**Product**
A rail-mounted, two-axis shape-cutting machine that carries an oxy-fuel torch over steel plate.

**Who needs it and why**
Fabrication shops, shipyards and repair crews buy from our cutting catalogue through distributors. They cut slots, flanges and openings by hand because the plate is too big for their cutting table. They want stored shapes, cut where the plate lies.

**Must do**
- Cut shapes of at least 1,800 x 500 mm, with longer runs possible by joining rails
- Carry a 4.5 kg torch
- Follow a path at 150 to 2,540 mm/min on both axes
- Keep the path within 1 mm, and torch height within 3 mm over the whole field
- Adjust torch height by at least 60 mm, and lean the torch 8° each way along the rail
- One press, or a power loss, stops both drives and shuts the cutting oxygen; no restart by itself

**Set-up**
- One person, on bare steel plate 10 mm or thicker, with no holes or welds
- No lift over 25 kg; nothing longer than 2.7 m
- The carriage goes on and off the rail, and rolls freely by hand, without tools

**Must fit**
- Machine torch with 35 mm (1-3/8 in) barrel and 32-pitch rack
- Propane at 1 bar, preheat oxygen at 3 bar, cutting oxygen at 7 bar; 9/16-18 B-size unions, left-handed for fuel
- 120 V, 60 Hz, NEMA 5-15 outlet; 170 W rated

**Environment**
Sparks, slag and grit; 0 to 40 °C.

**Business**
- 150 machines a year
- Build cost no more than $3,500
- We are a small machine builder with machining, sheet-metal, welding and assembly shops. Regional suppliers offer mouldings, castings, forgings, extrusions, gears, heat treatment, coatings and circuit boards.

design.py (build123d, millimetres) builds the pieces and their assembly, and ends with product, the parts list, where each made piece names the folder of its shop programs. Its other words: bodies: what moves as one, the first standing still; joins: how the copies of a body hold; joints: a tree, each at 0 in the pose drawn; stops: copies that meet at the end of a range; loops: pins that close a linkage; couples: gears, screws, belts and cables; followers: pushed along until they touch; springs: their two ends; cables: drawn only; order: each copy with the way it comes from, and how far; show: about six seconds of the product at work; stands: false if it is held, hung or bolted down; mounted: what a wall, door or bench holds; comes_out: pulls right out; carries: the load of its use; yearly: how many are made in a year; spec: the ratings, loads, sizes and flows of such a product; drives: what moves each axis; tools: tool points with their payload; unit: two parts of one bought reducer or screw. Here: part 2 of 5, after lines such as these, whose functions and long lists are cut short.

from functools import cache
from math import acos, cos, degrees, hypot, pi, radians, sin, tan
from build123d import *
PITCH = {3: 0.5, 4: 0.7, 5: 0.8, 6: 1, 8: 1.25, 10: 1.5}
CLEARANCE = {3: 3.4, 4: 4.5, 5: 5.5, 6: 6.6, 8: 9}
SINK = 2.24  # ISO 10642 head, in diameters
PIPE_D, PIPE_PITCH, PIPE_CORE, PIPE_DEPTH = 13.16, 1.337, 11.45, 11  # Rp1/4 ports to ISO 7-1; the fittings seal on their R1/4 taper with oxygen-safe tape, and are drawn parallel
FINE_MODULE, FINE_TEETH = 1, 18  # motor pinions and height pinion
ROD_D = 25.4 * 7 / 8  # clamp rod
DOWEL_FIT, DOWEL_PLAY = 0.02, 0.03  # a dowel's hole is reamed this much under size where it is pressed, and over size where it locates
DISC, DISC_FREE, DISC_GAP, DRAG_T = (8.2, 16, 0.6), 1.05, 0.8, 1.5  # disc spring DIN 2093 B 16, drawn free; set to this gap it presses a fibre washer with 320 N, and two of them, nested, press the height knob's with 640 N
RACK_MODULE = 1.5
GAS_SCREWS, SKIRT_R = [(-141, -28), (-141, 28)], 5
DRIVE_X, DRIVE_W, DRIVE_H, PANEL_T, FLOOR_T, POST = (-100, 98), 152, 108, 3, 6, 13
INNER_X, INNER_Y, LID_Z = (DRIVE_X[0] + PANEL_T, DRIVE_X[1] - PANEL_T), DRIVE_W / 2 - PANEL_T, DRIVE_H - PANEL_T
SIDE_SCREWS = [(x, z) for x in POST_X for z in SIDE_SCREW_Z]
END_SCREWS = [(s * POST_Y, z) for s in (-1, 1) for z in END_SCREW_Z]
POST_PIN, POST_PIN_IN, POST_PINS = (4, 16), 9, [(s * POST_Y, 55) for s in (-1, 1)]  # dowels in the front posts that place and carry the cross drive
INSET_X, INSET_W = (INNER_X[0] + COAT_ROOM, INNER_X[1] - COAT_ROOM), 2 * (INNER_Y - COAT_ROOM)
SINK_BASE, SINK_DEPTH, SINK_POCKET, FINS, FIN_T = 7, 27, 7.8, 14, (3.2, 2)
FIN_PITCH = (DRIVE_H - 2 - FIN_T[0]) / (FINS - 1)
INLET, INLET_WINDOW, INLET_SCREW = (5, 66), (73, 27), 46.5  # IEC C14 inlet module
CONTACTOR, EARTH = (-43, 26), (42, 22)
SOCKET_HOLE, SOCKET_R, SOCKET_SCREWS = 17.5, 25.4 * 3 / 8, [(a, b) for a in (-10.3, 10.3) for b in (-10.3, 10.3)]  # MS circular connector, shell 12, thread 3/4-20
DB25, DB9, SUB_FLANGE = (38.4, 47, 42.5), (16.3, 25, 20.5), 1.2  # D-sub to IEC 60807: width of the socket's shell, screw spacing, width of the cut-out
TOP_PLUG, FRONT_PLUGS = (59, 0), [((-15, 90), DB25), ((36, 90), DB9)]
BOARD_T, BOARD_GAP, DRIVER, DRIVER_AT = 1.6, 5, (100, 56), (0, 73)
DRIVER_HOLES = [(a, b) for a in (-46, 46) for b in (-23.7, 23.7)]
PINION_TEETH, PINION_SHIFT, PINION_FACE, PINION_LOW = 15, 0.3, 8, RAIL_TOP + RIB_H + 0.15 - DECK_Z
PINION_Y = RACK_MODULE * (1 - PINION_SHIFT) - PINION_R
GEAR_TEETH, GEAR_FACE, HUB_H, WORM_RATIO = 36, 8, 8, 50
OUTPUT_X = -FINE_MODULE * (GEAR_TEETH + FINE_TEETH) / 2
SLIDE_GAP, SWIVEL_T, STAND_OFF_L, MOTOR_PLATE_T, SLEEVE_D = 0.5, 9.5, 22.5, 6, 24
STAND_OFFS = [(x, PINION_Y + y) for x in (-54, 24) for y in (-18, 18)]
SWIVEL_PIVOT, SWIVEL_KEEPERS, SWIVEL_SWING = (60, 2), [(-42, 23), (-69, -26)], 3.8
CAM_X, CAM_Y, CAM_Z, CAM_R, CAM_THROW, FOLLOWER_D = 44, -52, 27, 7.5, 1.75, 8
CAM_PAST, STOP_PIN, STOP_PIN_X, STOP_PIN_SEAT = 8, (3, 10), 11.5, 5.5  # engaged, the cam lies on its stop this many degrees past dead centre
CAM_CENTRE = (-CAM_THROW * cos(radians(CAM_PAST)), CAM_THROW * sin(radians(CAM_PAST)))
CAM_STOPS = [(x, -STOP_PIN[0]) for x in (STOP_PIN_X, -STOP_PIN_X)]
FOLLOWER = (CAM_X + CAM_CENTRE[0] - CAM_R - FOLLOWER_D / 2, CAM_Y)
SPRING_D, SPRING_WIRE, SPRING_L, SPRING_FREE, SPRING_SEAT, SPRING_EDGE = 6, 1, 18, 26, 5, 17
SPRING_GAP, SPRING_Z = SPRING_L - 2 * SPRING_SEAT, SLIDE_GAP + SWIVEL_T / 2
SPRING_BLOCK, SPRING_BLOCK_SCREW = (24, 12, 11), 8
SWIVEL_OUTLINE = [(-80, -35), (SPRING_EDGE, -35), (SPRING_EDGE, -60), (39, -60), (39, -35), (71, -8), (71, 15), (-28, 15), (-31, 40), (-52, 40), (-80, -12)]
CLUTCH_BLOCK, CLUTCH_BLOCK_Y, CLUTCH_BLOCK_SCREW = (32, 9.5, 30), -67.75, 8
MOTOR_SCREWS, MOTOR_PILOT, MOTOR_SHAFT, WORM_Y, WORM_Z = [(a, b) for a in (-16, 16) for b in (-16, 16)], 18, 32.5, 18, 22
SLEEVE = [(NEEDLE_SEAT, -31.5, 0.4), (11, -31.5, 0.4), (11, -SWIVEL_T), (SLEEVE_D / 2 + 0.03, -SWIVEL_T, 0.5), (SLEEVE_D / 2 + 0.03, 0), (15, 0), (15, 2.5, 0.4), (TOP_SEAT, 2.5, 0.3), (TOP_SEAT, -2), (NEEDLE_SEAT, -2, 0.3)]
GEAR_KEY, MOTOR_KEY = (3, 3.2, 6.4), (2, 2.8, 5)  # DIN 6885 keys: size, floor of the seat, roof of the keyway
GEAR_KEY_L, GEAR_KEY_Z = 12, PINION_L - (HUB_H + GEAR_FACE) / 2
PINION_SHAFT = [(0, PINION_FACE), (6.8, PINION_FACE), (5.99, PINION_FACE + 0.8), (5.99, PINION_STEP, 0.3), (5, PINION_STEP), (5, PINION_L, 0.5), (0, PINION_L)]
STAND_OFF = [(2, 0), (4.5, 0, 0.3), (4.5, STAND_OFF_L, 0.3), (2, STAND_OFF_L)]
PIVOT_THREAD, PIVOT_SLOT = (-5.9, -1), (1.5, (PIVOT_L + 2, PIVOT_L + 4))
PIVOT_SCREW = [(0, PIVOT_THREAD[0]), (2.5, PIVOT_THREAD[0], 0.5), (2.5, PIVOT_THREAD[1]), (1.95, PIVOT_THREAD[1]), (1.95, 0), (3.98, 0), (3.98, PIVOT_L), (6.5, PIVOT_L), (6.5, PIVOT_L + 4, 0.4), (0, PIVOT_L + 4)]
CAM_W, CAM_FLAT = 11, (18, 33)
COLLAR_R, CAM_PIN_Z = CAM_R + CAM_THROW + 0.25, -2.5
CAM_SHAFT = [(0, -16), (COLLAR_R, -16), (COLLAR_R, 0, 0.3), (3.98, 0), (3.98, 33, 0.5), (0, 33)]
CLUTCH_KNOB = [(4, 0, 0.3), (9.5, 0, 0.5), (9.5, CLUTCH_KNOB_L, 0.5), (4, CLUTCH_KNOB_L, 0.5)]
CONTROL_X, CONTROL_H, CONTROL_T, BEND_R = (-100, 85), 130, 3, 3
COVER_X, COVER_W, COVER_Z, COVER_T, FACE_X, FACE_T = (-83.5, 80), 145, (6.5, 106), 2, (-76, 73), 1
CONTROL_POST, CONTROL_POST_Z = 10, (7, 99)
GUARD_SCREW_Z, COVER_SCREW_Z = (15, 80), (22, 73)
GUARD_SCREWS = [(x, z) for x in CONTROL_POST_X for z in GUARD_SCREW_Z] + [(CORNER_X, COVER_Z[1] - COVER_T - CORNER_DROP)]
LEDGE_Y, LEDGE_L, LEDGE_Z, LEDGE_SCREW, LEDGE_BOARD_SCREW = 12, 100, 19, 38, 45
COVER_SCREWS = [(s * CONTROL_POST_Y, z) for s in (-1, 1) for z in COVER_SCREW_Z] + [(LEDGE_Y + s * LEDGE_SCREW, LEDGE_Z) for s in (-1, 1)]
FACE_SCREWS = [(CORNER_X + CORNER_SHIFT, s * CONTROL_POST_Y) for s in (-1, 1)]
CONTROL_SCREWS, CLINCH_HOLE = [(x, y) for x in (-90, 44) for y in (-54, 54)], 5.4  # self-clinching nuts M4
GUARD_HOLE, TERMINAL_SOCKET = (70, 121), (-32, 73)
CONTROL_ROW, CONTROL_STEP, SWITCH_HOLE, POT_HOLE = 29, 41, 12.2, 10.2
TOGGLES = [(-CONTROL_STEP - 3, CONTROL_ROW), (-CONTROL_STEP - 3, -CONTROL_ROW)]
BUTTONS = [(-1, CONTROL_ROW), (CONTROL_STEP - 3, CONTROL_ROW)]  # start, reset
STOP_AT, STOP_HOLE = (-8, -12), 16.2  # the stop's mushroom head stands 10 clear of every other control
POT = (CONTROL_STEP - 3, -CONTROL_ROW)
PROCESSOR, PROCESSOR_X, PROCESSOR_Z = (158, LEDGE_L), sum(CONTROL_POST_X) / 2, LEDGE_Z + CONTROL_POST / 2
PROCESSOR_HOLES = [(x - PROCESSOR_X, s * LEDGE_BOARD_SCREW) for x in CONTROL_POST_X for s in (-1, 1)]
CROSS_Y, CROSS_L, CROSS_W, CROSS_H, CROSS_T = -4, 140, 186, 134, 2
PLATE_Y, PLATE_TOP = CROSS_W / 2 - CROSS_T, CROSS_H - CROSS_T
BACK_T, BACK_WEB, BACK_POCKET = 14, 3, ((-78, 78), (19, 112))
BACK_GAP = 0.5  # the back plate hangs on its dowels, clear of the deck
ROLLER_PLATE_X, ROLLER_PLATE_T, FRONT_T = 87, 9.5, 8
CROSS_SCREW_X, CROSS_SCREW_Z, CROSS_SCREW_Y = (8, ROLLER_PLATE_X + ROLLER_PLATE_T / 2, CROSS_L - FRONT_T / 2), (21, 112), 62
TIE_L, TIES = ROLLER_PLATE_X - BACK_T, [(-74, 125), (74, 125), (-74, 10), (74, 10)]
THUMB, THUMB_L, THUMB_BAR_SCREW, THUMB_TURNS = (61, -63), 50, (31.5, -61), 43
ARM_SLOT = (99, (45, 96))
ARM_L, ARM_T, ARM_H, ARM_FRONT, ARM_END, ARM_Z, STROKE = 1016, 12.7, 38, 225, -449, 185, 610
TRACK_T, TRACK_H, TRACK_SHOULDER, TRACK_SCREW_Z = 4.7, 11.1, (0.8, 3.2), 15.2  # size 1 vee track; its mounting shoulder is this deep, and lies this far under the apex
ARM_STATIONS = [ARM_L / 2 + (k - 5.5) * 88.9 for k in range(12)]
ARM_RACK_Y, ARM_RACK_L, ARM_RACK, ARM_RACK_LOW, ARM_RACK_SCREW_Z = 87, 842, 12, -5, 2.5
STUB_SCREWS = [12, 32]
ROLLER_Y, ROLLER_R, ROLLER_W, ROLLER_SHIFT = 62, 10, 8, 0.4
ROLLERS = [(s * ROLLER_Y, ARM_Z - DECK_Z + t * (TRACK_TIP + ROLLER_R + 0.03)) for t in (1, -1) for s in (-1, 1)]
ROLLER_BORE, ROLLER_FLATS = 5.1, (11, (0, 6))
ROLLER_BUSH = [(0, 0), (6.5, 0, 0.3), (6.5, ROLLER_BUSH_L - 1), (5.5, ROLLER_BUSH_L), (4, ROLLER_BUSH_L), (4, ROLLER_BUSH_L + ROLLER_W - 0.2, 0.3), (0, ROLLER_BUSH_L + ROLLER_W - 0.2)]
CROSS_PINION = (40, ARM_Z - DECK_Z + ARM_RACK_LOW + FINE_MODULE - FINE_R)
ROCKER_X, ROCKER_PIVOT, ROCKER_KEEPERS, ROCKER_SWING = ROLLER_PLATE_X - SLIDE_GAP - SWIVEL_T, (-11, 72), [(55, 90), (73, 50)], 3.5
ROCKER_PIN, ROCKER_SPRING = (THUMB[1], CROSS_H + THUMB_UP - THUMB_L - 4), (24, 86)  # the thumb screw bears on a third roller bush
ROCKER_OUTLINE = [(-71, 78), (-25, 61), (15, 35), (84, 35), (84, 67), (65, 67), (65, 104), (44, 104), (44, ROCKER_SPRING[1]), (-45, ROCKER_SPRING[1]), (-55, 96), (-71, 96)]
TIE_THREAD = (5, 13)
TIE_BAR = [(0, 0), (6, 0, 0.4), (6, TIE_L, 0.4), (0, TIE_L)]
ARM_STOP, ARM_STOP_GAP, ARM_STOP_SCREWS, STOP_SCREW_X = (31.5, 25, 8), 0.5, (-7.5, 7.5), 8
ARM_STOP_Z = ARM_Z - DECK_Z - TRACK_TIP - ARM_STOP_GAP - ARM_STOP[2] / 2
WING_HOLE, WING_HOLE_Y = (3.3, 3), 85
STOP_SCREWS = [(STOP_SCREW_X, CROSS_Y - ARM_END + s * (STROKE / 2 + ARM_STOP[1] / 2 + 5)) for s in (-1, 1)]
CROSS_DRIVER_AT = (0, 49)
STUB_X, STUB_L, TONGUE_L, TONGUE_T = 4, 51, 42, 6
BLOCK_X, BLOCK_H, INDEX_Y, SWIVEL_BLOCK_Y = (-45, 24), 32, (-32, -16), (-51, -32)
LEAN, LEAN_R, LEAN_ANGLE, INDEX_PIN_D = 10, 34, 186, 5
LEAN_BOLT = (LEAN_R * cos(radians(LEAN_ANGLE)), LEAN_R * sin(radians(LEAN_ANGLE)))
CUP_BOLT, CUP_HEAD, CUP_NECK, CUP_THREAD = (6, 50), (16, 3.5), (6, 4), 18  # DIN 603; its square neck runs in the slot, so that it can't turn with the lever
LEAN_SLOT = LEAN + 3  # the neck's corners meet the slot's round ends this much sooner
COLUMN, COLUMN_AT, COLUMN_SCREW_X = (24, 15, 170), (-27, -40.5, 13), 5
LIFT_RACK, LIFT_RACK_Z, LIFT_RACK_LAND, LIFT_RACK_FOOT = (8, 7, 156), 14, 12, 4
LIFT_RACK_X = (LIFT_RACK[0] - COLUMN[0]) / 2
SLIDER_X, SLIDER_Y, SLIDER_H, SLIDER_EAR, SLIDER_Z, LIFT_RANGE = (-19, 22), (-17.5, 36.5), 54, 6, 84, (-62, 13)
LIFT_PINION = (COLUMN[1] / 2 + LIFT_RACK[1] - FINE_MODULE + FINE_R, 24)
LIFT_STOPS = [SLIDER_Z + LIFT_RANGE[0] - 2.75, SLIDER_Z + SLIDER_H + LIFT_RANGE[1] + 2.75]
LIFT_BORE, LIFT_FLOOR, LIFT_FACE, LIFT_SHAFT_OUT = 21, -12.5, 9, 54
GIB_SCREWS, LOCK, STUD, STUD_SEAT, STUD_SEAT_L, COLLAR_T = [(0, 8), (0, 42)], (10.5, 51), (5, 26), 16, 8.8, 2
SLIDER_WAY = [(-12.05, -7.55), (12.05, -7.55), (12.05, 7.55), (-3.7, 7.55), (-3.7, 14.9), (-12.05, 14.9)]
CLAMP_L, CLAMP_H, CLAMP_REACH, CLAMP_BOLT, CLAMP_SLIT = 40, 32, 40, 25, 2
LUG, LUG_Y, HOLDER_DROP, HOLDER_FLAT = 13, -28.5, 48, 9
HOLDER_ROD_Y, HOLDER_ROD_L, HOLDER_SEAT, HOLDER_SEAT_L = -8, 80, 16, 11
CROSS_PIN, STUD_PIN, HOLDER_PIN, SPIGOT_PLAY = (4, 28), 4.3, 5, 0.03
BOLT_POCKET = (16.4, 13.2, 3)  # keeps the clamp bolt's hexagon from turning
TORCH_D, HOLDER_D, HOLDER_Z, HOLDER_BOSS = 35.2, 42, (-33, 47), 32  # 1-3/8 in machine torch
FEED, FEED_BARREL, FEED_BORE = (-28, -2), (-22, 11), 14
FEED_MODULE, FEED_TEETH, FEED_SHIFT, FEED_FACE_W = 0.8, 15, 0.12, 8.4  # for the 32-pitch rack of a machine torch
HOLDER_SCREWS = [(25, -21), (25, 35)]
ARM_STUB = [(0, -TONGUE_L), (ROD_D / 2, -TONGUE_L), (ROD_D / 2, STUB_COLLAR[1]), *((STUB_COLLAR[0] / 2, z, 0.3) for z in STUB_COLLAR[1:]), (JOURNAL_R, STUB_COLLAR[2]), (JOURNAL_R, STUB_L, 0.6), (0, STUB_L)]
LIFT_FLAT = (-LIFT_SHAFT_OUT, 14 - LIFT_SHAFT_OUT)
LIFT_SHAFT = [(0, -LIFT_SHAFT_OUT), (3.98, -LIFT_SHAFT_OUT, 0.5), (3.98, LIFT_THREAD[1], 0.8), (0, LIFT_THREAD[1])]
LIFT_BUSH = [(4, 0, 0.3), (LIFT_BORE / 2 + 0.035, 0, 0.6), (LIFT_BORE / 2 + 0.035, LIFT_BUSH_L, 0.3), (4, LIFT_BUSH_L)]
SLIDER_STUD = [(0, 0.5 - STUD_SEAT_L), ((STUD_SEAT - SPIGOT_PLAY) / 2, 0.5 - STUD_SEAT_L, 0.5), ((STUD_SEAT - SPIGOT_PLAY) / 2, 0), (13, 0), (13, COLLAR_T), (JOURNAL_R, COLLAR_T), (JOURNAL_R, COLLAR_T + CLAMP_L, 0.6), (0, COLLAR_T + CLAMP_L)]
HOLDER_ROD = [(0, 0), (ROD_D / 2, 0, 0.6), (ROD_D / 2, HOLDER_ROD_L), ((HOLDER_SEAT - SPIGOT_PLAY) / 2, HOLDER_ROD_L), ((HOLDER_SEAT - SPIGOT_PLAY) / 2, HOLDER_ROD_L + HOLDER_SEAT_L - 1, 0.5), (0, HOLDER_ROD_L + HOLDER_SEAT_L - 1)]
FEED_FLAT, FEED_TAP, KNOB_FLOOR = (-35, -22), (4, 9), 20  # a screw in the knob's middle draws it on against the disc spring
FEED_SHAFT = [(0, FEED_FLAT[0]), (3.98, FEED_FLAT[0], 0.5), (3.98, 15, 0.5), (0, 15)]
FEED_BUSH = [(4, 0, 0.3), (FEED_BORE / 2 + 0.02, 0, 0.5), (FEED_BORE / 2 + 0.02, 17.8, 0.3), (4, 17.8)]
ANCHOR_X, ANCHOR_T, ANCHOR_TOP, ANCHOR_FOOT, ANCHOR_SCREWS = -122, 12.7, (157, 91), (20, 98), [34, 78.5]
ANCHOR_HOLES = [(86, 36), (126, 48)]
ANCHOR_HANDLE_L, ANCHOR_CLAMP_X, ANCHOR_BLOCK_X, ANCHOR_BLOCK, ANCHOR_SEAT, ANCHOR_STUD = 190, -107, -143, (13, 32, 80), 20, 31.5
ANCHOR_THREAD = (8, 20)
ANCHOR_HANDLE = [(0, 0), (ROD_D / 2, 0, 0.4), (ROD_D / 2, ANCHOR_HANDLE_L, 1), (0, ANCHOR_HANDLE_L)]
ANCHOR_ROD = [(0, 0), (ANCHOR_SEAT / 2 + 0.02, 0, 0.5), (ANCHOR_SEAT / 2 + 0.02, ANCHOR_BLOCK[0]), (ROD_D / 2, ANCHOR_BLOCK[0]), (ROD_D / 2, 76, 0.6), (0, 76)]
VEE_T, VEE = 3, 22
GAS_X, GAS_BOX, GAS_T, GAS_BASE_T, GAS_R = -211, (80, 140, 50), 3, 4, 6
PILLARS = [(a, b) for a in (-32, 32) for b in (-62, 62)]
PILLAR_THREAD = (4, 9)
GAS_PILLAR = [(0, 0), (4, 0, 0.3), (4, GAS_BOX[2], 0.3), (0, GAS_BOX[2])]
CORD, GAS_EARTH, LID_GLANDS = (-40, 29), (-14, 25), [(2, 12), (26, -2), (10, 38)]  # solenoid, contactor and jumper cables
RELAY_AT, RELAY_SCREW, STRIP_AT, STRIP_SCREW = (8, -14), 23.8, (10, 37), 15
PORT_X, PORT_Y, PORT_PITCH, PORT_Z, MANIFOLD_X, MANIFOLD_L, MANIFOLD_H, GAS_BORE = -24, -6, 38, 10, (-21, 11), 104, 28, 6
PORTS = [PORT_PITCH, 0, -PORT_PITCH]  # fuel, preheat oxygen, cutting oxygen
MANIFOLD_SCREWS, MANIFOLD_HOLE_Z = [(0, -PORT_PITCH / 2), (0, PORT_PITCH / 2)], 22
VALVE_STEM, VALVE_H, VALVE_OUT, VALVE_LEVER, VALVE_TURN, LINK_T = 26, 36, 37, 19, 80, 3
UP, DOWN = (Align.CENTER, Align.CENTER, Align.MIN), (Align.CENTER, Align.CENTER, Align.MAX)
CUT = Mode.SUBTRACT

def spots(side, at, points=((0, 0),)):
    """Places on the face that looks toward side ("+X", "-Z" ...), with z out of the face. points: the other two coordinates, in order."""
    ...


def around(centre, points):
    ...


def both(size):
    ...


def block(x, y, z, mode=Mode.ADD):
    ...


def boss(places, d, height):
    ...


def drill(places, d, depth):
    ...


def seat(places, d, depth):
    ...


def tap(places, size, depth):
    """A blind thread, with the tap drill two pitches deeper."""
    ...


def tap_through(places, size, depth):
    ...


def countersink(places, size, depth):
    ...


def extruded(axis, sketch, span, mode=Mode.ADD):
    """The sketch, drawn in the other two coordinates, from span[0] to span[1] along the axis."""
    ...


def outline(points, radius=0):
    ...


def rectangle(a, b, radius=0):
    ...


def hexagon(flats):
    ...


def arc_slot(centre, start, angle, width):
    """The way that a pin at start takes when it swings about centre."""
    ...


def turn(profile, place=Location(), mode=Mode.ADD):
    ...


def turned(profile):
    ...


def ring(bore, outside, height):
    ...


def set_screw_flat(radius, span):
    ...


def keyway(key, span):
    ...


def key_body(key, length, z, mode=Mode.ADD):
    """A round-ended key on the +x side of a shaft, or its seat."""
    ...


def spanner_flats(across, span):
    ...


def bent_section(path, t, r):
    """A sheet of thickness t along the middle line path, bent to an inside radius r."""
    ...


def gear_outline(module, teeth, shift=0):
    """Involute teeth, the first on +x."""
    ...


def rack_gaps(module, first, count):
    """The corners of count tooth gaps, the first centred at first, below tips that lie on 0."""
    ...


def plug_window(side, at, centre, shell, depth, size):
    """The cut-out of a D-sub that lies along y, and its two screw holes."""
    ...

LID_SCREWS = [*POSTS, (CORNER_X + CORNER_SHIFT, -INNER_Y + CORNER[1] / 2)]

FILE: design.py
def make_rear_panel():
    with BuildPart() as p:
        block((0, PANEL_T), both(INSET_W), (0, DRIVE_H))
        drill(spots("-X", 0, [*END_SCREWS, EARTH]), CLEARANCE[4], PANEL_T)
        extruded("X", Pos(*INLET) * rectangle(both(INLET_WINDOW[0]), both(INLET_WINDOW[1]), 1.5), (0, PANEL_T), CUT)
        drill(spots("-X", 0, [CONTACTOR]), SOCKET_HOLE, PANEL_T)
        tap_through(spots("-X", 0, around(CONTACTOR, SOCKET_SCREWS) + around(INLET, [(a, 0) for a in both(2 * INLET_SCREW)])), 3, PANEL_T)
    return p.part


def make_front_panel():
    with BuildPart() as p:
        block((0, PANEL_T), both(DRIVE_W + 6), (0, DRIVE_H))
        drill(spots("-X", 0, END_SCREWS + POST_PINS), CLEARANCE[4], PANEL_T)
        drill(spots("-X", 0, around((CROSS_Y, 0), around(CROSS_DRIVER_AT, DRIVER_HOLES))), CLEARANCE[4], PANEL_T)  # room for the tips of the cross board's screws
        for centre, shell in FRONT_PLUGS:
            plug_window("-X", 0, centre, shell, PANEL_T, 3)
    return p.part


def make_drive_lid():
    with BuildPart() as p:
        block(INSET_X, both(INSET_W), (0, PANEL_T))
        countersink(spots("+Z", PANEL_T, LID_SCREWS), 3, PANEL_T)
        drill(spots("+Z", PANEL_T, CONTROL_SCREWS), CLINCH_HOLE, PANEL_T)
        plug_window("+Z", PANEL_T, TOP_PLUG, DB25, PANEL_T, 3)
    return p.part


FIN_Z = [FIN_T[0] / 2 + k * FIN_PITCH for k in range(FINS)]
SINK_SECTION = [(0, DRIVE_H), (0, 0), *((y, z + s * t / 2) for z in FIN_Z for y, s, t in ((SINK_BASE, -1, FIN_T[0]), (SINK_DEPTH, -1, FIN_T[1]), (SINK_DEPTH, 1, FIN_T[1]), (SINK_BASE, 1, FIN_T[0]))), (SINK_BASE, DRIVE_H)]


def make_heat_sink():
    with BuildPart() as p:
        extruded("X", outline(SINK_SECTION), (DRIVE_X[0], INNER_X[1]))
        drill(spots("+Y", SINK_DEPTH, SIDE_SCREWS), SINK_POCKET, SINK_DEPTH - SINK_BASE + 1)
        drill(spots("-Y", 0, SIDE_SCREWS), CLEARANCE[4], SINK_BASE)
        tap(spots("-Y", 0, around(DRIVER_AT, DRIVER_HOLES)), 3, 5.7)
    return p.part


def make_swivel_plate():
    with BuildPart() as p:
        extruded("Z", outline(SWIVEL_OUTLINE, 5.5), (0, SWIVEL_T))
        seat(spots("+Z", SWIVEL_T, [(0, PINION_Y)]), SLEEVE_D, SWIVEL_T)
        seat(spots("+Z", SWIVEL_T, [SWIVEL_PIVOT]), 8, SWIVEL_T)
        seat(spots("+Z", SWIVEL_T, [FOLLOWER]), FOLLOWER_D - DOWEL_FIT, SWIVEL_T)
        for keeper in SWIVEL_KEEPERS:
            extruded("Z", arc_slot(SWIVEL_PIVOT, keeper, -SWIVEL_SWING, 8.4), (0, SWIVEL_T), CUT)
        drill(spots("+Z", SWIVEL_T, [(OUTPUT_X, PINION_Y)]), 11, SWIVEL_T)
        countersink(spots("-Z", 0, STAND_OFFS), 4, SWIVEL_T)
        drill(spots("-X", SPRING_EDGE, [(CAM_Y, SWIVEL_T / 2)]), SPRING_D + 0.5, SPRING_SEAT)
    return p.part


def make_motor_plate():
    with BuildPart() as p:
        extruded("Z", rectangle((STAND_OFFS[0][0] - 7, STAND_OFFS[-1][0] + 7), (PINION_Y - 25, PINION_Y + 25), 5), (0, MOTOR_PLATE_T))
        seat(spots("+Z", MOTOR_PLATE_T, [(OUTPUT_X, PINION_Y)]), MOTOR_PILOT, MOTOR_PLATE_T)
        countersink(spots("+Z", MOTOR_PLATE_T, STAND_OFFS), 4, MOTOR_PLATE_T)
        countersink(spots("-Z", 0, around((OUTPUT_X, PINION_Y), MOTOR_SCREWS)), 4, MOTOR_PLATE_T)
    return p.part


def make_stand_off():
    return turned(STAND_OFF)


def make_pinion_sleeve():
    return turned(SLEEVE)


def make_drive_pinion():
    with BuildPart() as p:
        extruded("Z", gear_outline(RACK_MODULE, PINION_TEETH, PINION_SHIFT), (0, PINION_FACE))
        turn(PINION_SHAFT)
        key_body(GEAR_KEY, GEAR_KEY_L, GEAR_KEY_Z, CUT)
    return p.part


GEAR_HUB = [(0, 0), (6.4, 0), (6.4, 0.6), (10, 0.6, 0.3), (10, HUB_H - 0.8), (10.8, HUB_H), (0, HUB_H)]
PINION_HUB = [(0, 0), (7.6, 0, 0.3), (7.6, HUB_H), (0, HUB_H)]


def make_spur_gear():
    with BuildPart() as p:
        turn(GEAR_HUB)
        extruded("Z", gear_outline(FINE_MODULE, GEAR_TEETH), (HUB_H, HUB_H + GEAR_FACE))
        seat(spots("-Z", 0), 10, HUB_H + GEAR_FACE)
        keyway(GEAR_KEY, (0, HUB_H + GEAR_FACE))
        tap_through(spots("-X", -10, [(0, HUB_H / 2)]), 4, 10)
    return p.part


def make_motor_pinion():
    with BuildPart() as p:
        turn(PINION_HUB)
        extruded("Z", gear_outline(FINE_MODULE, FINE_TEETH), (HUB_H, HUB_H + GEAR_FACE))
        seat(spots("-Z", 0), 8, HUB_H + GEAR_FACE)
        keyway(MOTOR_KEY, (0, HUB_H + GEAR_FACE))
        tap_through(spots("-X", -8, [(0, HUB_H / 2)]), 3, 8)
    return p.part


def make_pivot_screw():
    with BuildPart() as p:
        turn(PIVOT_SCREW)
        block(both(PIVOT_SLOT[0]), both(14), PIVOT_SLOT[1], CUT)
    return p.part


def make_slide_washer():
    return ring(8.3, 18, SLIDE_GAP)


def make_clutch_cam():
    with BuildPart() as p:
        turn(CAM_SHAFT)
        drill(spots("-Z", CAM_SHAFT[0][1]), 3 * CAM_R, CAM_W)
        boss(spots("+Z", CAM_SHAFT[0][1], [CAM_CENTRE]), 2 * CAM_R, CAM_W)
        drill(spots("+X", COLLAR_R, [(0, CAM_PIN_Z)]), STOP_PIN[0] - DOWEL_FIT, STOP_PIN_SEAT + 1)
        set_screw_flat(4, CAM_FLAT)
    return p.part


def make_clutch_block():
    with BuildPart() as p:
        block(both(CLUTCH_BLOCK[0]), both(CLUTCH_BLOCK[1]), (0, CLUTCH_BLOCK[2]))
        seat(spots("+Y", CLUTCH_BLOCK[1] / 2, [(0, CAM_Z - FLOOR_T)]), 8, CLUTCH_BLOCK[1])
        drill(spots("+Y", CLUTCH_BLOCK[1] / 2, around((0, CAM_Z - FLOOR_T), CAM_STOPS)), STOP_PIN[0] - DOWEL_FIT, CLUTCH_BLOCK[1])
        tap(spots("-Z", 0, [(a, 0) for a in both(2 * CLUTCH_BLOCK_SCREW)]), 4, 12)
    return p.part


def make_clutch_knob():
    with BuildPart() as p:
        turn(CLUTCH_KNOB)
        tap_through(spots("+X", 10, [(0, 9)]), 4, 10)
    return p.part


def make_spring_block():
    with BuildPart() as p:
        block(both(SPRING_BLOCK[1]), both(SPRING_BLOCK[0]), (0, SPRING_BLOCK[2]))
        drill(spots("+X", SPRING_BLOCK[1] / 2, [(0, SPRING_Z)]), SPRING_D + 0.5, SPRING_SEAT)
        drill(spots("+Z", SPRING_BLOCK[2], [(0, a) for a in both(2 * SPRING_BLOCK_SCREW)]), CLEARANCE[4], SPRING_BLOCK[2])
    return p.part


def make_clutch_spring():
    return ring(SPRING_D - 2 * SPRING_WIRE, SPRING_D, SPRING_L)


def circuit_board(size, holes):
    with BuildPart() as p:
        block(both(size[0]), both(size[1]), (0, BOARD_T))
        drill(spots("+Z", BOARD_T, holes), 3.2, BOARD_T)
    return p.part


def make_driver_board():
    return circuit_board(DRIVER, DRIVER_HOLES)


# ---- Control module
CHANNEL_PATH = [(s * (DRIVE_W - CONTROL_T) / 2, z) for s, z in ((-1, CONTROL_H), (-1, CONTROL_T / 2), (1, CONTROL_T / 2), (1, CONTROL_H))]
COVER_PATH = [(COVER_X[0] + COVER_T / 2, COVER_Z[0]), (COVER_X[0] + COVER_T / 2, COVER_Z[1] - COVER_T / 2), (COVER_X[1] - COVER_T / 2, COVER_Z[1] - COVER_T / 2), (COVER_X[1] - COVER_T / 2, COVER_Z[0])]


def control_holes(top, depth):
    drill(spots("+Z", top, TOGGLES + BUTTONS), SWITCH_HOLE, depth)
    drill(spots("+Z", top, [POT]), POT_HOLE, depth)
    drill(spots("+Z", top, [STOP_AT]), STOP_HOLE, depth)
    drill(spots("+Z", top, FACE_SCREWS), CLEARANCE[3], depth)


def make_control_channel():
    with BuildPart() as p:
        extruded("X", bent_section(CHANNEL_PATH, CONTROL_T, BEND_R), CONTROL_X)
        fillet(p.edges().filter_by(Axis.Y).group_by(Axis.Z)[-1], 3)
        drill(spots("-Y", -DRIVE_W / 2, GUARD_SCREWS), CLEARANCE[3], DRIVE_W)
        drill(spots("-Y", -DRIVE_W / 2, [GUARD_HOLE]), 5.5, DRIVE_W)
        drill(spots("+Z", CONTROL_T, CONTROL_SCREWS), CLEARANCE[4], CONTROL_T)
        plug_window("+Z", CONTROL_T, TOP_PLUG, DB25, CONTROL_T, 3)
    return p.part


def make_control_cover():
    with BuildPart() as p:
        extruded("Y", bent_section(COVER_PATH, COVER_T, BEND_R), both(COVER_W))
        drill(spots("-X", COVER_X[0], COVER_SCREWS), CLEARANCE[3], COVER_X[1] - COVER_X[0])
        drill(spots("-X", COVER_X[0], [TERMINAL_SOCKET]), SOCKET_HOLE, COVER_T)
        drill(spots("-X", COVER_X[0], around(TERMINAL_SOCKET, SOCKET_SCREWS)), CLEARANCE[3], COVER_T)
        control_holes(COVER_Z[1], COVER_T)
    return p.part


def make_face_plate():
    with BuildPart() as p:
        extruded("Z", rectangle(FACE_X, both(COVER_W), 1), (0, FACE_T))
        control_holes(FACE_T, FACE_T)
    return p.part


def make_control_post():
    with BuildPart() as p:
        block(both(CONTROL_POST), both(CONTROL_POST), (0, CONTROL_POST_Z[1] - CONTROL_POST_Z[0]))
        tap_through(spots("+X", CONTROL_POST / 2, [(0, z - CONTROL_POST_Z[0]) for z in COVER_SCREW_Z]), 3, CONTROL_POST)
        tap_through(spots("+Y", CONTROL_POST / 2, [(0, z - CONTROL_POST_Z[0]) for z in GUARD_SCREW_Z]), 3, CONTROL_POST)
    return p.part


def make_board_ledge():
    with BuildPart() as p:
        block(both(CONTROL_POST), both(LEDGE_L), both(CONTROL_POST))
        tap_through(spots("+X", CONTROL_POST / 2, [(a, 0) for a in both(2 * LEDGE_SCREW)]), 3, CONTROL_POST)
        tap_through(spots("+Z", CONTROL_POST / 2, [(0, a) for a in both(2 * LEDGE_BOARD_SCREW)]), 3, CONTROL_POST)
    return p.part


def make_processor_board():
    return circuit_board(PROCESSOR, PROCESSOR_HOLES)


# ---- Cross drive
CROSS_PATH = [(s * (CROSS_W - CROSS_T) / 2, z) for s, z in ((-1, 0), (-1, CROSS_H - CROSS_T / 2), (1, CROSS_H - CROSS_T / 2), (1, 0))]
MOUNT_SCREWS = around((-CROSS_Y, 0), END_SCREWS)
ROCKER_BLOCK_AT = (ROCKER_SPRING[0], ROCKER_SPRING[1] + SPRING_GAP + SPRING_BLOCK[1] / 2)
ROCKER_BLOCK_SCREWS = around(ROCKER_BLOCK_AT, [(a, 0) for a in both(2 * SPRING_BLOCK_SCREW)])
ROLLER_SCREWS = [*ROLLERS[:2], *around((ROLLER_SHIFT, 0), ROLLERS[2:])]
LID_TO_PLATE = [(CROSS_SCREW_X[1], y) for y in both(2 * CROSS_SCREW_Y)]


def cross_plate(low):
    """The outline of a plate that stands inside the cover."""
    with BuildSketch(mode=Mode.PRIVATE) as s:
        Polygon((-PLATE_Y, low), (PLATE_Y, low), (PLATE_Y, PLATE_TOP), (-PLATE_Y, PLATE_TOP), align=None)
        fillet(s.vertices().group_by(Axis.Y)[-1], BEND_R + 1)
    return s.sketch


def cover_threads(x, size):
    tap([q for side, y in (("-Y", -PLATE_Y), ("+Y", PLATE_Y)) for q in spots(side, y, [(x, z) for z in CROSS_SCREW_Z])], size, 8)


def make_back_plate():
    with BuildPart() as p:
        extruded("X", cross_plate(BACK_GAP), (0, BACK_T))
        extruded("X", rectangle(*BACK_POCKET, 6.5), (BACK_WEB, BACK_T), CUT)
        drill(spots("-X", 0, MOUNT_SCREWS), CLEARANCE[4], BACK_WEB)
        seat(spots("-X", 0, around((-CROSS_Y, 0), POST_PINS)), POST_PIN[0] + DOWEL_PLAY, BACK_WEB)
        drill(spots("-X", 0, [(y, z) for y in both(2 * WING_HOLE_Y) for z in CROSS_SCREW_Z]), *WING_HOLE)
        countersink(spots("-X", 0, TIES), 5, BACK_T)
        tap_through(spots("-X", 0, around(CROSS_DRIVER_AT, DRIVER_HOLES)), 3, BACK_WEB)
        for (y, z), shell in FRONT_PLUGS:
            plug_window("-X", 0, (y - CROSS_Y, z), shell, BACK_WEB, 3)
        cover_threads(CROSS_SCREW_X[0], 4)
    return p.part


def make_roller_plate():
    with BuildPart() as p:
        extruded("X", cross_plate(CROSS_T), (0, ROLLER_PLATE_T))
        drill(spots("-X", 0, [(CROSS_PINION[0], CROSS_PINION[1] - 1.5)]), 25, ROLLER_PLATE_T)
        drill(spots("-X", 0, TIES), CLEARANCE[5], ROLLER_PLATE_T)
        tap_through(spots("-X", 0, ROLLER_SCREWS), 5, ROLLER_PLATE_T)
        tap_through(spots("-X", 0, [ROCKER_PIVOT, *ROCKER_KEEPERS]), 5, ROLLER_PLATE_T)
        tap_through(spots("-X", 0, ROCKER_BLOCK_SCREWS), 4, ROLLER_PLATE_T)
        countersink(spots("-X", 0, [(y, ARM_STOP_Z) for y in ARM_STOP_SCREWS]), 4, ROLLER_PLATE_T)
        cover_threads(ROLLER_PLATE_T / 2, 4)
        edge = [(ROLLER_PLATE_T / 2, y) for y in both(2 * CROSS_SCREW_Y)]
        tap(spots("+Z", PLATE_TOP, edge) + spots("-Z", CROSS_T, edge), 4, 8)
    return p.part


def make_front_plate():
    with BuildPart() as p:
        extruded("X", cross_plate(CROSS_T), (0, FRONT_T))
        cover_threads(FRONT_T / 2, 3)
    return p.part


def make_bottom_cover():
    with BuildPart() as p:
        block((BACK_T + 0.5, CROSS_L), both(2 * PLATE_Y - 0.5), (0, CROSS_T))
        drill(spots("-Z", 0, LID_TO_PLATE), CLEARANCE[4], CROSS_T)
    return p.part


def make_cross_cover():
    with BuildPart() as p:
        extruded("X", bent_section(CROSS_PATH, CROSS_T, BEND_R), (0, CROSS_L))
        extruded("Y", rectangle((ARM_SLOT[0], CROSS_L + 5), ARM_SLOT[1], 2), both(CROSS_W), CUT)
        for x, size in zip(CROSS_SCREW_X, (4, 4, 3)):
            drill(spots("-Y", -CROSS_W / 2, [(x, z) for z in CROSS_SCREW_Z]), CLEARANCE[size], CROSS_W)
        drill(spots("+Z", CROSS_H, [*LID_TO_PLATE, THUMB_BAR_SCREW]), CLEARANCE[4], CROSS_T)
        drill(spots("+Z", CROSS_H, [THUMB]), CLEARANCE[6], CROSS_T)
    return p.part


def make_tie_bar():
    with BuildPart() as p:
        turn(TIE_BAR)
        tap(spots("-Z", 0) + spots("+Z", TIE_L), *TIE_THREAD)
    return p.part


def make_thumb_bar():
    with BuildPart() as p:
        block((0, TIE_L), (-6, 19), both(2 * (PLATE_TOP - TIES[0][1])))
        tap(spots("-X", 0) + spots("+X", TIE_L), *TIE_THREAD)
        for (x, y), size in ((THUMB, 6), (THUMB_BAR_SCREW, 4)):
            tap_through(spots("+Z", PLATE_TOP - TIES[0][1], [(x - BACK_T, y - TIES[0][0])]), size, 20)
    return p.part


def make_rocker_plate():
    with BuildPart() as p:
        extruded("X", outline(ROCKER_OUTLINE, 5.5), (0, SWIVEL_T))
        seat(spots("-X", 0, [CROSS_PINION]), MOTOR_PILOT, SWIVEL_T)
        seat(spots("-X", 0, [ROCKER_PIVOT]), 8, SWIVEL_T)
        tap_through(spots("-X", 0, [ROCKER_PIN]), 5, SWIVEL_T)
        for keeper in ROCKER_KEEPERS:
            extruded("X", arc_slot(ROCKER_PIVOT, keeper, ROCKER_SWING, 8.4), (0, SWIVEL_T), CUT)
        countersink(spots("+X", SWIVEL_T, around(CROSS_PINION, MOTOR_SCREWS)), 4, SWIVEL_T)
        drill(spots("+Z", ROCKER_SPRING[1], [(SWIVEL_T / 2, ROCKER_SPRING[0])]), SPRING_D + 0.5, SPRING_SEAT)
    return p.part


def make_roller_bush():
    with BuildPart() as p:
        turn(ROLLER_BUSH)
        drill(spots("-Z", 0), ROLLER_BORE, 30)
    return p.part


def make_roller_eccentric():
    with BuildPart() as p:
        turn(ROLLER_BUSH)
        drill(spots("-Z", 0, [(ROLLER_SHIFT, 0)]), ROLLER_BORE, 30)
        spanner_flats(*ROLLER_FLATS)
    return p.part


def make_arm_stop():
    with BuildPart() as p:
        block((0, ARM_STOP[0]), both(ARM_STOP[1]), both(ARM_STOP[2]))
        tap(spots("-X", 0, [(y, 0) for y in ARM_STOP_SCREWS]), 4, 13)
    return p.part


# ---- Arm; its own origin is the middle of its rear face at the torch end
TRACK_SCREWS = [(y, s * TRACK_SCREW_Z) for y in ARM_STATIONS for s in (1, -1)]
ARM_RACK_SCREWS = [(y, ARM_RACK_SCREW_Z) for y in ARM_STATIONS[1:-1]]
ARM_GAPS = int(ARM_RACK_L / (pi * FINE_MODULE))
ARM_FIRST = (ARM_RACK_L - (ARM_GAPS - 1) * pi * FINE_MODULE) / 2


def make_arm():
    with BuildPart() as p:
        block((0, ARM_T), (0, ARM_L), both(ARM_H))
        tap(spots("-X", 0, TRACK_SCREWS), 3, 7)
        countersink(spots("+X", ARM_T, ARM_RACK_SCREWS), 4, ARM_T)
        tap_through(spots("-X", 0, [(a, 0) for y in STUB_SCREWS for a in (y, ARM_L - y)]), 5, ARM_T)
        tap(spots("-Z", -ARM_H / 2, STOP_SCREWS), 6, 14)
    return p.part

def make_arm_rack():
    with BuildPart() as p:
        extruded("X", outline([(0, 0), *rack_gaps(FINE_MODULE, ARM_FIRST, ARM_GAPS), (ARM_RACK_L, 0), (ARM_RACK_L, ARM_RACK), (0, ARM_RACK)]), (-ARM_RACK, 0))
        tap_through(spots("+X", 0, around((-ARM_RACK_Y, -ARM_RACK_LOW), ARM_RACK_SCREWS)), 4, ARM_RACK)
    return p.part


def make_arm_stub():
    with BuildPart() as p:
        turn(ARM_STUB, spots("-Y", 0)[0])
        block((-STUB_X, ROD_D), (0, TONGUE_L), both(ROD_D), CUT)
        block((-ROD_D, -STUB_X - TONGUE_T), (0, TONGUE_L), both(ROD_D), CUT)
        drill(spots("-X", -ROD_D / 2, [(y, 0) for y in STUB_SCREWS]), CLEARANCE[5], ROD_D)
        drill(spots("+Z", ROD_D / 2, [(0, sum(INDEX_Y) / 2)]), INDEX_PIN_D, ROD_D)
    return p.part


def make_index_block():
    with BuildPart() as p:
        depth = INDEX_Y[1] - INDEX_Y[0]
        block(BLOCK_X, (0, depth), both(BLOCK_H))
        seat(spots("+Y", depth), ROD_D, depth)
        start = Vector(*LEAN_BOLT).rotate(Axis.Z, -LEAN_SLOT)
        extruded("Y", arc_slot((0, 0), (start.X, start.Y), 2 * LEAN_SLOT, CLEARANCE[CUP_BOLT[0]]), (0, depth), CUT)
        seat(spots("+Z", BLOCK_H / 2, [(0, depth / 2)]), INDEX_PIN_D, BLOCK_H)
    return p.part


def make_swivel_block():
    with BuildPart() as p:
        depth = SWIVEL_BLOCK_Y[1] - SWIVEL_BLOCK_Y[0]
        block(BLOCK_X, (0, depth), both(BLOCK_H))
        seat(spots("+Y", depth), ROD_D, depth)
        drill(spots("+Y", depth, [LEAN_BOLT]), 6.2, depth)
        block([COLUMN_AT[0] + a for a in both(COLUMN[0] + 0.1)], (0, depth), (COLUMN_AT[2], BLOCK_H), CUT)
        screw = spots("-Z", -BLOCK_H / 2, [(COLUMN_AT[0] + COLUMN_SCREW_X, COLUMN_AT[1] - SWIVEL_BLOCK_Y[0])])
        drill(screw, CLEARANCE[5], BLOCK_H)
        drill(screw, 9.5, 10)
    return p.part


BACK_VEE, SIDE_VEE = (5, 2.5), 2  # place and depth of the column's grooves; its four faces are milled, to slide with 0.1 of play
COLUMN_SECTION = [(-COLUMN[0] / 2, -COLUMN[1] / 2), (COLUMN[0] / 2, -COLUMN[1] / 2), (COLUMN[0] / 2, COLUMN[1] / 2), *((BACK_VEE[0] + s * BACK_VEE[1], COLUMN[1] / 2 - BACK_VEE[1] * (s == 0)) for s in (1, 0, -1)),
                  (-COLUMN[0] / 2, COLUMN[1] / 2), *((SIDE_VEE * (s == 0) - COLUMN[0] / 2, s * SIDE_VEE) for s in (1, 0, -1))]
LIFT_RACK_SCREWS = [LIFT_RACK_LAND / 2, LIFT_RACK[2] - LIFT_RACK_LAND / 2]
LIFT_GAPS = int((LIFT_RACK[2] - 2 * LIFT_RACK_LAND) / (pi * FINE_MODULE)) - 1
LIFT_FIRST = (LIFT_RACK[2] - (LIFT_GAPS - 1) * pi * FINE_MODULE) / 2


def make_column():
    with BuildPart() as p:
        extruded("Z", outline(COLUMN_SECTION), (0, COLUMN[2]))
        tap(spots("-Z", 0, [(COLUMN_SCREW_X, 0)]), 5, 13)
        tap(spots("+Y", COLUMN[1] / 2, [(LIFT_RACK_X, LIFT_RACK_Z + z) for z in LIFT_RACK_SCREWS]), 3, 5)
        tap(spots("+X", COLUMN[0] / 2, [(0, z) for z in LIFT_STOPS]), 3, 7)
    return p.part


def make_column_rack():
    with BuildPart() as p:
        wide, high, long = LIFT_RACK
        teeth = [(high - deep, z) for z, deep in rack_gaps(FINE_MODULE, LIFT_FIRST, LIFT_GAPS)]
        land = [(0, 0), (LIFT_RACK_FOOT, 0), (LIFT_RACK_FOOT, LIFT_RACK_LAND), (high, LIFT_RACK_LAND)]
        extruded("X", outline([*land, *teeth, *((y, long - z) for y, z in land[::-1])]), both(wide))
        drill(spots("-Y", 0, [(0, z) for z in LIFT_RACK_SCREWS]), CLEARANCE[3], LIFT_RACK_FOOT)
    return p.part


def make_slider():
    with BuildPart() as p:
        block(SLIDER_X, SLIDER_Y, (0, SLIDER_H))
        block((SLIDER_X[0], LIFT_FLOOR), (4, SLIDER_Y[1]), (SLIDER_H, SLIDER_H + SLIDER_EAR))
        extruded("Z", outline(SLIDER_WAY), (0, SLIDER_H), CUT)
        seat(spots("+X", SLIDER_X[1], [LIFT_PINION]), LIFT_BORE, SLIDER_X[1] - LIFT_FLOOR)
        seat(spots("-X", SLIDER_X[0], [LIFT_PINION]), 8, 10)
        tap_through(spots("-X", SLIDER_X[0], GIB_SCREWS), 8, 7)
        tap_through(spots("-X", SLIDER_X[0], [LOCK]), 5, 7)
        seat(spots("-Y", SLIDER_Y[0], [STUD]), STUD_SEAT, STUD_SEAT_L)
        seat(spots("+X", SLIDER_X[1], [(SLIDER_Y[0] + STUD_PIN, STUD[1])]), CROSS_PIN[0], CROSS_PIN[1] + 2)
    return p.part


def make_lift_pinion():
    with BuildPart() as p:
        turn(LIFT_SHAFT)
        extruded("Z", gear_outline(FINE_MODULE, FINE_TEETH), (0, LIFT_FACE))
        set_screw_flat(4, LIFT_FLAT)
    return p.part


def make_lift_bush():
    return turned(LIFT_BUSH)


def make_slider_stud():
    with BuildPart() as p:
        turn(SLIDER_STUD)
        drill(spots("+X", STUD_SEAT, [(0, -STUD_PIN)]), CROSS_PIN[0], 2 * STUD_SEAT)
    return p.part


def clamp_section(lug):
    with BuildSketch(mode=Mode.PRIVATE) as s:
        Circle(CLAMP_H / 2)
        Rectangle(CLAMP_REACH, CLAMP_H, align=(Align.MIN, Align.CENTER))
        if lug:
            Rectangle(LUG, HOLDER_DROP - HOLDER_FLAT, align=(Align.CENTER, Align.MAX))
            fillet([v for v in s.vertices() if abs(abs(v.X) - LUG / 2) < 0.01 and v.Y > -CLAMP_H], 6.5)
        fillet(s.vertices().group_by(Axis.X)[-1], 2)
    return s.sketch


def split_clamp(lug):
    with BuildPart() as p:
        extruded("Y", clamp_section(False), (-CLAMP_L, 0))
        if lug:
            extruded("Y", clamp_section(True), [LUG_Y + a for a in both(LUG)])
            tap(spots("-Z", HOLDER_FLAT - HOLDER_DROP, [(0, LUG_Y)]), 6, 13)
        seat(spots("-Y", -CLAMP_L), ROD_D, CLAMP_L)
        block((0, CLAMP_REACH), (-CLAMP_L, 0), both(CLAMP_SLIT), CUT)
        drill(spots("+Z", CLAMP_H / 2, [(CLAMP_BOLT, -CLAMP_L / 2)]), CLEARANCE[8], CLAMP_H)
        extruded("Z", Pos(CLAMP_BOLT, -CLAMP_L / 2) * rectangle(*map(both, BOLT_POCKET[:2]), 3.2), (-CLAMP_H / 2, BOLT_POCKET[2] - CLAMP_H / 2), CUT)
    return p.part


def make_split_clamp():
    return split_clamp(False)


def make_holder_clamp():
    """A split clamp with the neck on which the holder's rod hangs."""
    return split_clamp(True)


def make_holder_rod():
    with BuildPart() as p:
        turn(HOLDER_ROD, spots("-Y", 0)[0])
        y = LUG_Y - HOLDER_ROD_Y
        block(both(ROD_D), [y + a for a in both(LUG + 0.1)], (HOLDER_FLAT, ROD_D), CUT)
        drill(spots("-Z", -ROD_D / 2, [(0, y)]), CLEARANCE[6], ROD_D)
        drill(spots("-Z", -ROD_D / 2, [(0, y)]), 11, 5.1)
        drill(spots("+X", HOLDER_SEAT, [(-HOLDER_ROD_L - HOLDER_PIN, 0)]), CROSS_PIN[0], 2 * HOLDER_SEAT)
    return p.part


def holder_core():
    """The room for the torch and its rack, as it is cast."""
    with BuildPart() as p:
        boss(spots("+Z", HOLDER_Z[0]), TORCH_D - 2.2, HOLDER_Z[1] - HOLDER_Z[0])
        extruded("Z", rectangle(both(9.6), (-25.5, 0), 1.5), HOLDER_Z)
    return p.part


def holder_casting():
    """The outside of the torch holder as it is cast."""
    with BuildPart() as p:
        with BuildSketch(Plane.XY.offset(HOLDER_Z[0])) as s:
            Circle(HOLDER_D / 2)
            Rectangle(18, 30, align=(Align.CENTER, Align.MAX))
            Rectangle(29.5, 14, align=(Align.MIN, Align.CENTER))
            fillet(s.vertices(), 1.5)
        extrude(amount=HOLDER_Z[1] - HOLDER_Z[0])
        boss(spots("+Y", 0), 28, HOLDER_BOSS)
        fillet(p.edges(Select.NEW), 2)
        boss(spots("+X", FEED_BARREL[0], [FEED]), 19, FEED_BARREL[1] - FEED_BARREL[0])
    return p.part


def make_torch_holder():
    with BuildPart() as p:
        add(holder_casting() - holder_core())
        seat(spots("+Z", HOLDER_Z[1]), TORCH_D, HOLDER_Z[1] - HOLDER_Z[0])
        block((0, HOLDER_D), both(CLAMP_SLIT), HOLDER_Z, CUT)
        seat(spots("+Y", HOLDER_BOSS), HOLDER_SEAT, HOLDER_SEAT_L)
        seat(spots("+X", CROSS_PIN[1] / 2, [(HOLDER_BOSS - HOLDER_PIN, 0)]), CROSS_PIN[0], CROSS_PIN[1])
        seat(spots("-X", FEED_BARREL[0], [FEED]), FEED_BORE, 4.5 - FEED_BARREL[0])
        seat(spots("+X", FEED_BARREL[1], [FEED]), 8, FEED_BARREL[1])
        drill(spots("+Y", 7, HOLDER_SCREWS), CLEARANCE[4], 7)
        tap_through(spots("-Y", -7, HOLDER_SCREWS), 4, 7)
    return p.part


def make_feed_pinion():
    with BuildPart() as p:
        turn(FEED_SHAFT)
        extruded("Z", gear_outline(FEED_MODULE, FEED_TEETH, FEED_SHIFT), (0, FEED_FACE_W))
        set_screw_flat(4, FEED_FLAT)
        tap(spots("-Z", FEED_FLAT[0]), *FEED_TAP)
    return p.part


def make_feed_bush():
    return turned(FEED_BUSH)


# ---- Handle with cable anchor
VEE_PATH = [(-VEE_T / 2, -ANCHOR_BLOCK[2] / 2), (-VEE_T / 2, -VEE), (-VEE_T / 2 - VEE, 0), (-VEE_T / 2, VEE), (-VEE_T / 2, ANCHOR_BLOCK[2] / 2)]
ANCHOR_STUDS = [(0, z) for z in both(2 * ANCHOR_STUD)]


def make_anchor_arm():
    with BuildPart() as p:
        y, z = ANCHOR_TOP
        tip = lambda a: (y + 12.5 * cos(radians(a)), z + 12.5 * sin(radians(a)))
        with BuildSketch(Plane.YZ):
            with BuildLine():
                Polyline(tip(122), (ANCHOR_FOOT[0], 12), (ANCHOR_FOOT[0], 0), (ANCHOR_FOOT[1], 0), tip(-40))
                ThreePointArc(tip(-40), tip(40), tip(122))
            make_face()
        extrude(amount=ANCHOR_T)
        countersink(spots("-X", 0, [ANCHOR_TOP]), 8, ANCHOR_T)
        drill(spots("-X", 0, ANCHOR_HOLES), 4.5, ANCHOR_T)
        tap(spots("-Z", 0, [(ANCHOR_T / 2, y) for y in ANCHOR_SCREWS]), 5, 12.5)
    return p.part


def make_anchor_handle():
    with BuildPart() as p:
        turn(ANCHOR_HANDLE)
        tap(spots("-Z", 0), *ANCHOR_THREAD)
    return p.part


def make_anchor_rod():
    return turned(ANCHOR_ROD)


def make_anchor_block():
    with BuildPart() as p:
        block((0, ANCHOR_BLOCK[0]), both(ANCHOR_BLOCK[1]), both(ANCHOR_BLOCK[2]))
        seat(spots("+X", ANCHOR_BLOCK[0]), ANCHOR_SEAT, ANCHOR_BLOCK[0])
        tap_through(spots("-X", 0, ANCHOR_STUDS), 6, ANCHOR_BLOCK[0])
    return p.part


def make_vee_plate():
    with BuildPart() as p:
        extruded("Y", bent_section(VEE_PATH, VEE_T, BEND_R), both(ANCHOR_BLOCK[1]))
        drill(spots("+X", 0, ANCHOR_STUDS), CLEARANCE[6], VEE_T)
    return p.part


# ---- Gas kit
RELAY_SCREWS = around(RELAY_AT, [(0, a) for a in both(2 * RELAY_SCREW)])
STRIP_SCREWS = around(STRIP_AT, [(0, a) for a in both(2 * STRIP_SCREW)])


def make_gas_base():
    with BuildPart() as p:
        x, y, tongue = GAS_BOX[0] / 2, GAS_BOX[1] / 2, GAS_SCREWS[0][0] - GAS_X + 10
        extruded("Z", outline([(-x, -y), (x, -y), (x, -40), (tongue, -40), (tongue, 40), (x, 40), (x, y), (-x, y)], GAS_R), (0, GAS_BASE_T))
        drill(spots("+Z", GAS_BASE_T, around((-GAS_X, 0), GAS_SCREWS)), CLEARANCE[6], GAS_BASE_T)
        drill(spots("+Z", GAS_BASE_T, PILLARS), CLEARANCE[4], GAS_BASE_T)
        tap_through(spots("+Z", GAS_BASE_T, RELAY_SCREWS), 4, GAS_BASE_T)
        tap_through(spots("+Z", GAS_BASE_T, STRIP_SCREWS), 3, GAS_BASE_T)
    return p.part


def make_gas_box():
    with BuildPart() as p:
        extruded("Z", rectangle(both(GAS_BOX[0]), both(GAS_BOX[1]), GAS_R), (0, GAS_BOX[2]))
        extruded("Z", rectangle(both(GAS_BOX[0] - 2 * GAS_T), both(GAS_BOX[1] - 2 * GAS_T), GAS_R - GAS_T), (0, GAS_BOX[2]), CUT)
        drill(spots("-X", -GAS_BOX[0] / 2, [(CORD[0], CORD[1] - GAS_BASE_T)]), 16.5, GAS_T)
        drill(spots("-Y", -GAS_BOX[1] / 2, [(GAS_EARTH[0], GAS_EARTH[1] - GAS_BASE_T)]), CLEARANCE[4], GAS_T)
    return p.part


def make_gas_lid():
    with BuildPart() as p:
        extruded("Z", rectangle(both(GAS_BOX[0]), both(GAS_BOX[1]), GAS_R), (0, GAS_T))
        drill(spots("+Z", GAS_T, PILLARS), CLEARANCE[4], GAS_T)
        drill(spots("+Z", GAS_T, around((PORT_X, PORT_Y), MANIFOLD_SCREWS)), CLEARANCE[5], GAS_T)
        drill(spots("+Z", GAS_T, LID_GLANDS), 12.5, GAS_T)
    return p.part


def make_gas_pillar():
    with BuildPart() as p:
        turn(GAS_PILLAR)
        tap(spots("-Z", 0) + spots("+Z", GAS_BOX[2]), *PILLAR_THREAD)
    return p.part


def make_manifold():
    with BuildPart() as p:
        block(MANIFOLD_X, both(MANIFOLD_L), (0, MANIFOLD_H))
        inlets, outlets = spots("-X", MANIFOLD_X[0], [(y, PORT_Z) for y in PORTS]), spots("+Z", MANIFOLD_H, [(0, y) for y in PORTS])
        drill(inlets + outlets, PIPE_D, PIPE_DEPTH)
        drill(inlets + outlets, PIPE_CORE, PIPE_DEPTH + 2 * PIPE_PITCH)
        drill(inlets, GAS_BORE + 0.5, 3.5 - MANIFOLD_X[0])
        drill(outlets, GAS_BORE + 0.5, MANIFOLD_H - PORT_Z)
        tap_through(spots("-Z", 0, MANIFOLD_SCREWS), 5, 14)
        drill(spots("-Z", 0, MANIFOLD_SCREWS), 5 - PITCH[5], MANIFOLD_H)
        drill(spots("-X", MANIFOLD_X[0], [(y, MANIFOLD_HOLE_Z) for _, y in MANIFOLD_SCREWS]), CLEARANCE[5], 12)
    return p.part


def make_valve_link():
    with BuildPart() as p:
        extruded("X", rectangle((-7, PORT_PITCH + 13), both(13), 3), (-LINK_T, 0))
        drill(spots("+X", 0, [(0, 0), (PORT_PITCH, 0)]), 4.25, LINK_T)
    return p.part


# ---- Standard parts
HEADS = {"ISO4762": {3: (5.5, 3), 4: (7, 4), 5: (8.5, 5), 6: (10, 6)}, "ISO7380": {3: (5.7, 1.65), 4: (7.6, 2.2), 5: (9.5, 2.75)}, "ISO4017": {6: (10, 4), 8: (13, 5.3)}}


def screw_sizes(name):
    standard, sizes = name.split()[:2]
    return standard, *map(int, sizes[1:].split("x"))


@cache
def make_screw(name):
    standard, size, length = screw_sizes(name)
    r, tip = size / 2, [(0, -length), (size / 2, -length, min(0.12 * size, 0.6))]
    d, top = HEADS.get(standard, {}).get(size, (SINK * size, 0))
    head = {"ISO4762": [(r, 0), (d / 2, 0), (d / 2, top, 0.1 * size)], "ISO7380": [(r, 0), (d / 2, 0), (d / 2, 0.15 * top), (0.455 * d, 0.45 * top), (0.36 * d, 0.8 * top), (0.22 * d, top)],
            "ISO10642": [(r, r - d / 2), (d / 2, 0)]}.get(standard, [(r, 0)])
    with BuildPart() as p:
        turn([*tip, *head, (0, head[-1][1])])
        if standard == "ISO4017":
            extruded("Z", hexagon(d), (0, top))
        else:
            key = {"ISO4762": 0.8, "ISO4026": 0.5}.get(standard, 0.62) * size
            extruded("Z", hexagon(key), (top - 0.38 * size, top), CUT)
    return p.part


@cache
def make_nut(size, flats, height):
    with BuildPart() as p:
        extruded("Z", hexagon(flats), (0, height))
        drill(spots("-Z", 0), size, height)
    return p.part


def make_lean_bolt():
    (size, length), (head, high), (square, neck) = CUP_BOLT, CUP_HEAD, CUP_NECK
    with BuildPart() as p:
        with BuildSketch(Plane.XZ):
            with BuildLine():
                TangentArc((0, high), (head / 2, 0.5), tangent=(1, 0))
                Polyline((head / 2, 0.5), (head / 2, 0), (0, 0), (0, high))
            make_face()
        revolve(axis=Axis.Z)
        block(both(square), both(square), (-neck, 0))
        turn([(0, -length), (size / 2, -length, 0.6), (size / 2, -neck), (0, -neck)])
    return p.part


def make_lock_nut():
    with BuildPart() as p:
        add(make_nut(8, 13, 6.8))
        turn([(4, 6.8), (6.1, 6.8), (6.1, 9.2, 0.9), (4, 9.2)])
    return p.part


def make_dowel(d, length):
    return turned([(0, 0), (d / 2, 0, 0.1 * d), (d / 2, length, 0.1 * d), (0, length)])


def make_spring_pin(d, length):
    """A coiled spring pin as it sits in its hole."""
    return turned([(0.3 * d, 0), (d / 2 + 0.02, 0, 0.1 * d), (d / 2 + 0.02, length, 0.1 * d), (0.3 * d, length)])


def make_disc_spring():
    bore, outside, thick = DISC
    return turned([(bore / 2, DISC_FREE - thick), (outside / 2, 0), (outside / 2, thick), (bore / 2, DISC_FREE)])


def make_gear_key():
    with BuildPart() as p:
        key_body(GEAR_KEY, GEAR_KEY_L, 0)
    return p.part


def make_wing_nut():
    with BuildPart() as p:
        Cone(6, 4.8, 7.8, align=UP)
        for s in (-1, 1):
            extruded("Y", outline([(s * 4, 2.5), (s * 9, 3.5), (s * 15, 12), (s * 13.5, 15.6), (s * 9, 15.6), (s * 4, 7.5)]), both(2.4))
        drill(spots("-Z", 0), 6, 8)
    return p.part


def make_clip(bore, outside, height, gap):
    with BuildPart() as p:
        add(ring(bore, outside, height))
        block((0, outside), both(gap), (0, height), CUT)
    return p.part


def make_flanged_ring():
    return turned([(7.2, 0), (9.5, 0), (9.5, 4), (10.5, 4), (10.5, 5), (7.2, 5)])


def make_roller():
    tyre = [(6.1, -4), (12, -4), (12, -2), (ROLLER_R, 0), (12, 2), (12, 4), (6.1, 4)]
    return turned([(r, z + ROLLER_W / 2) for r, z in tyre])
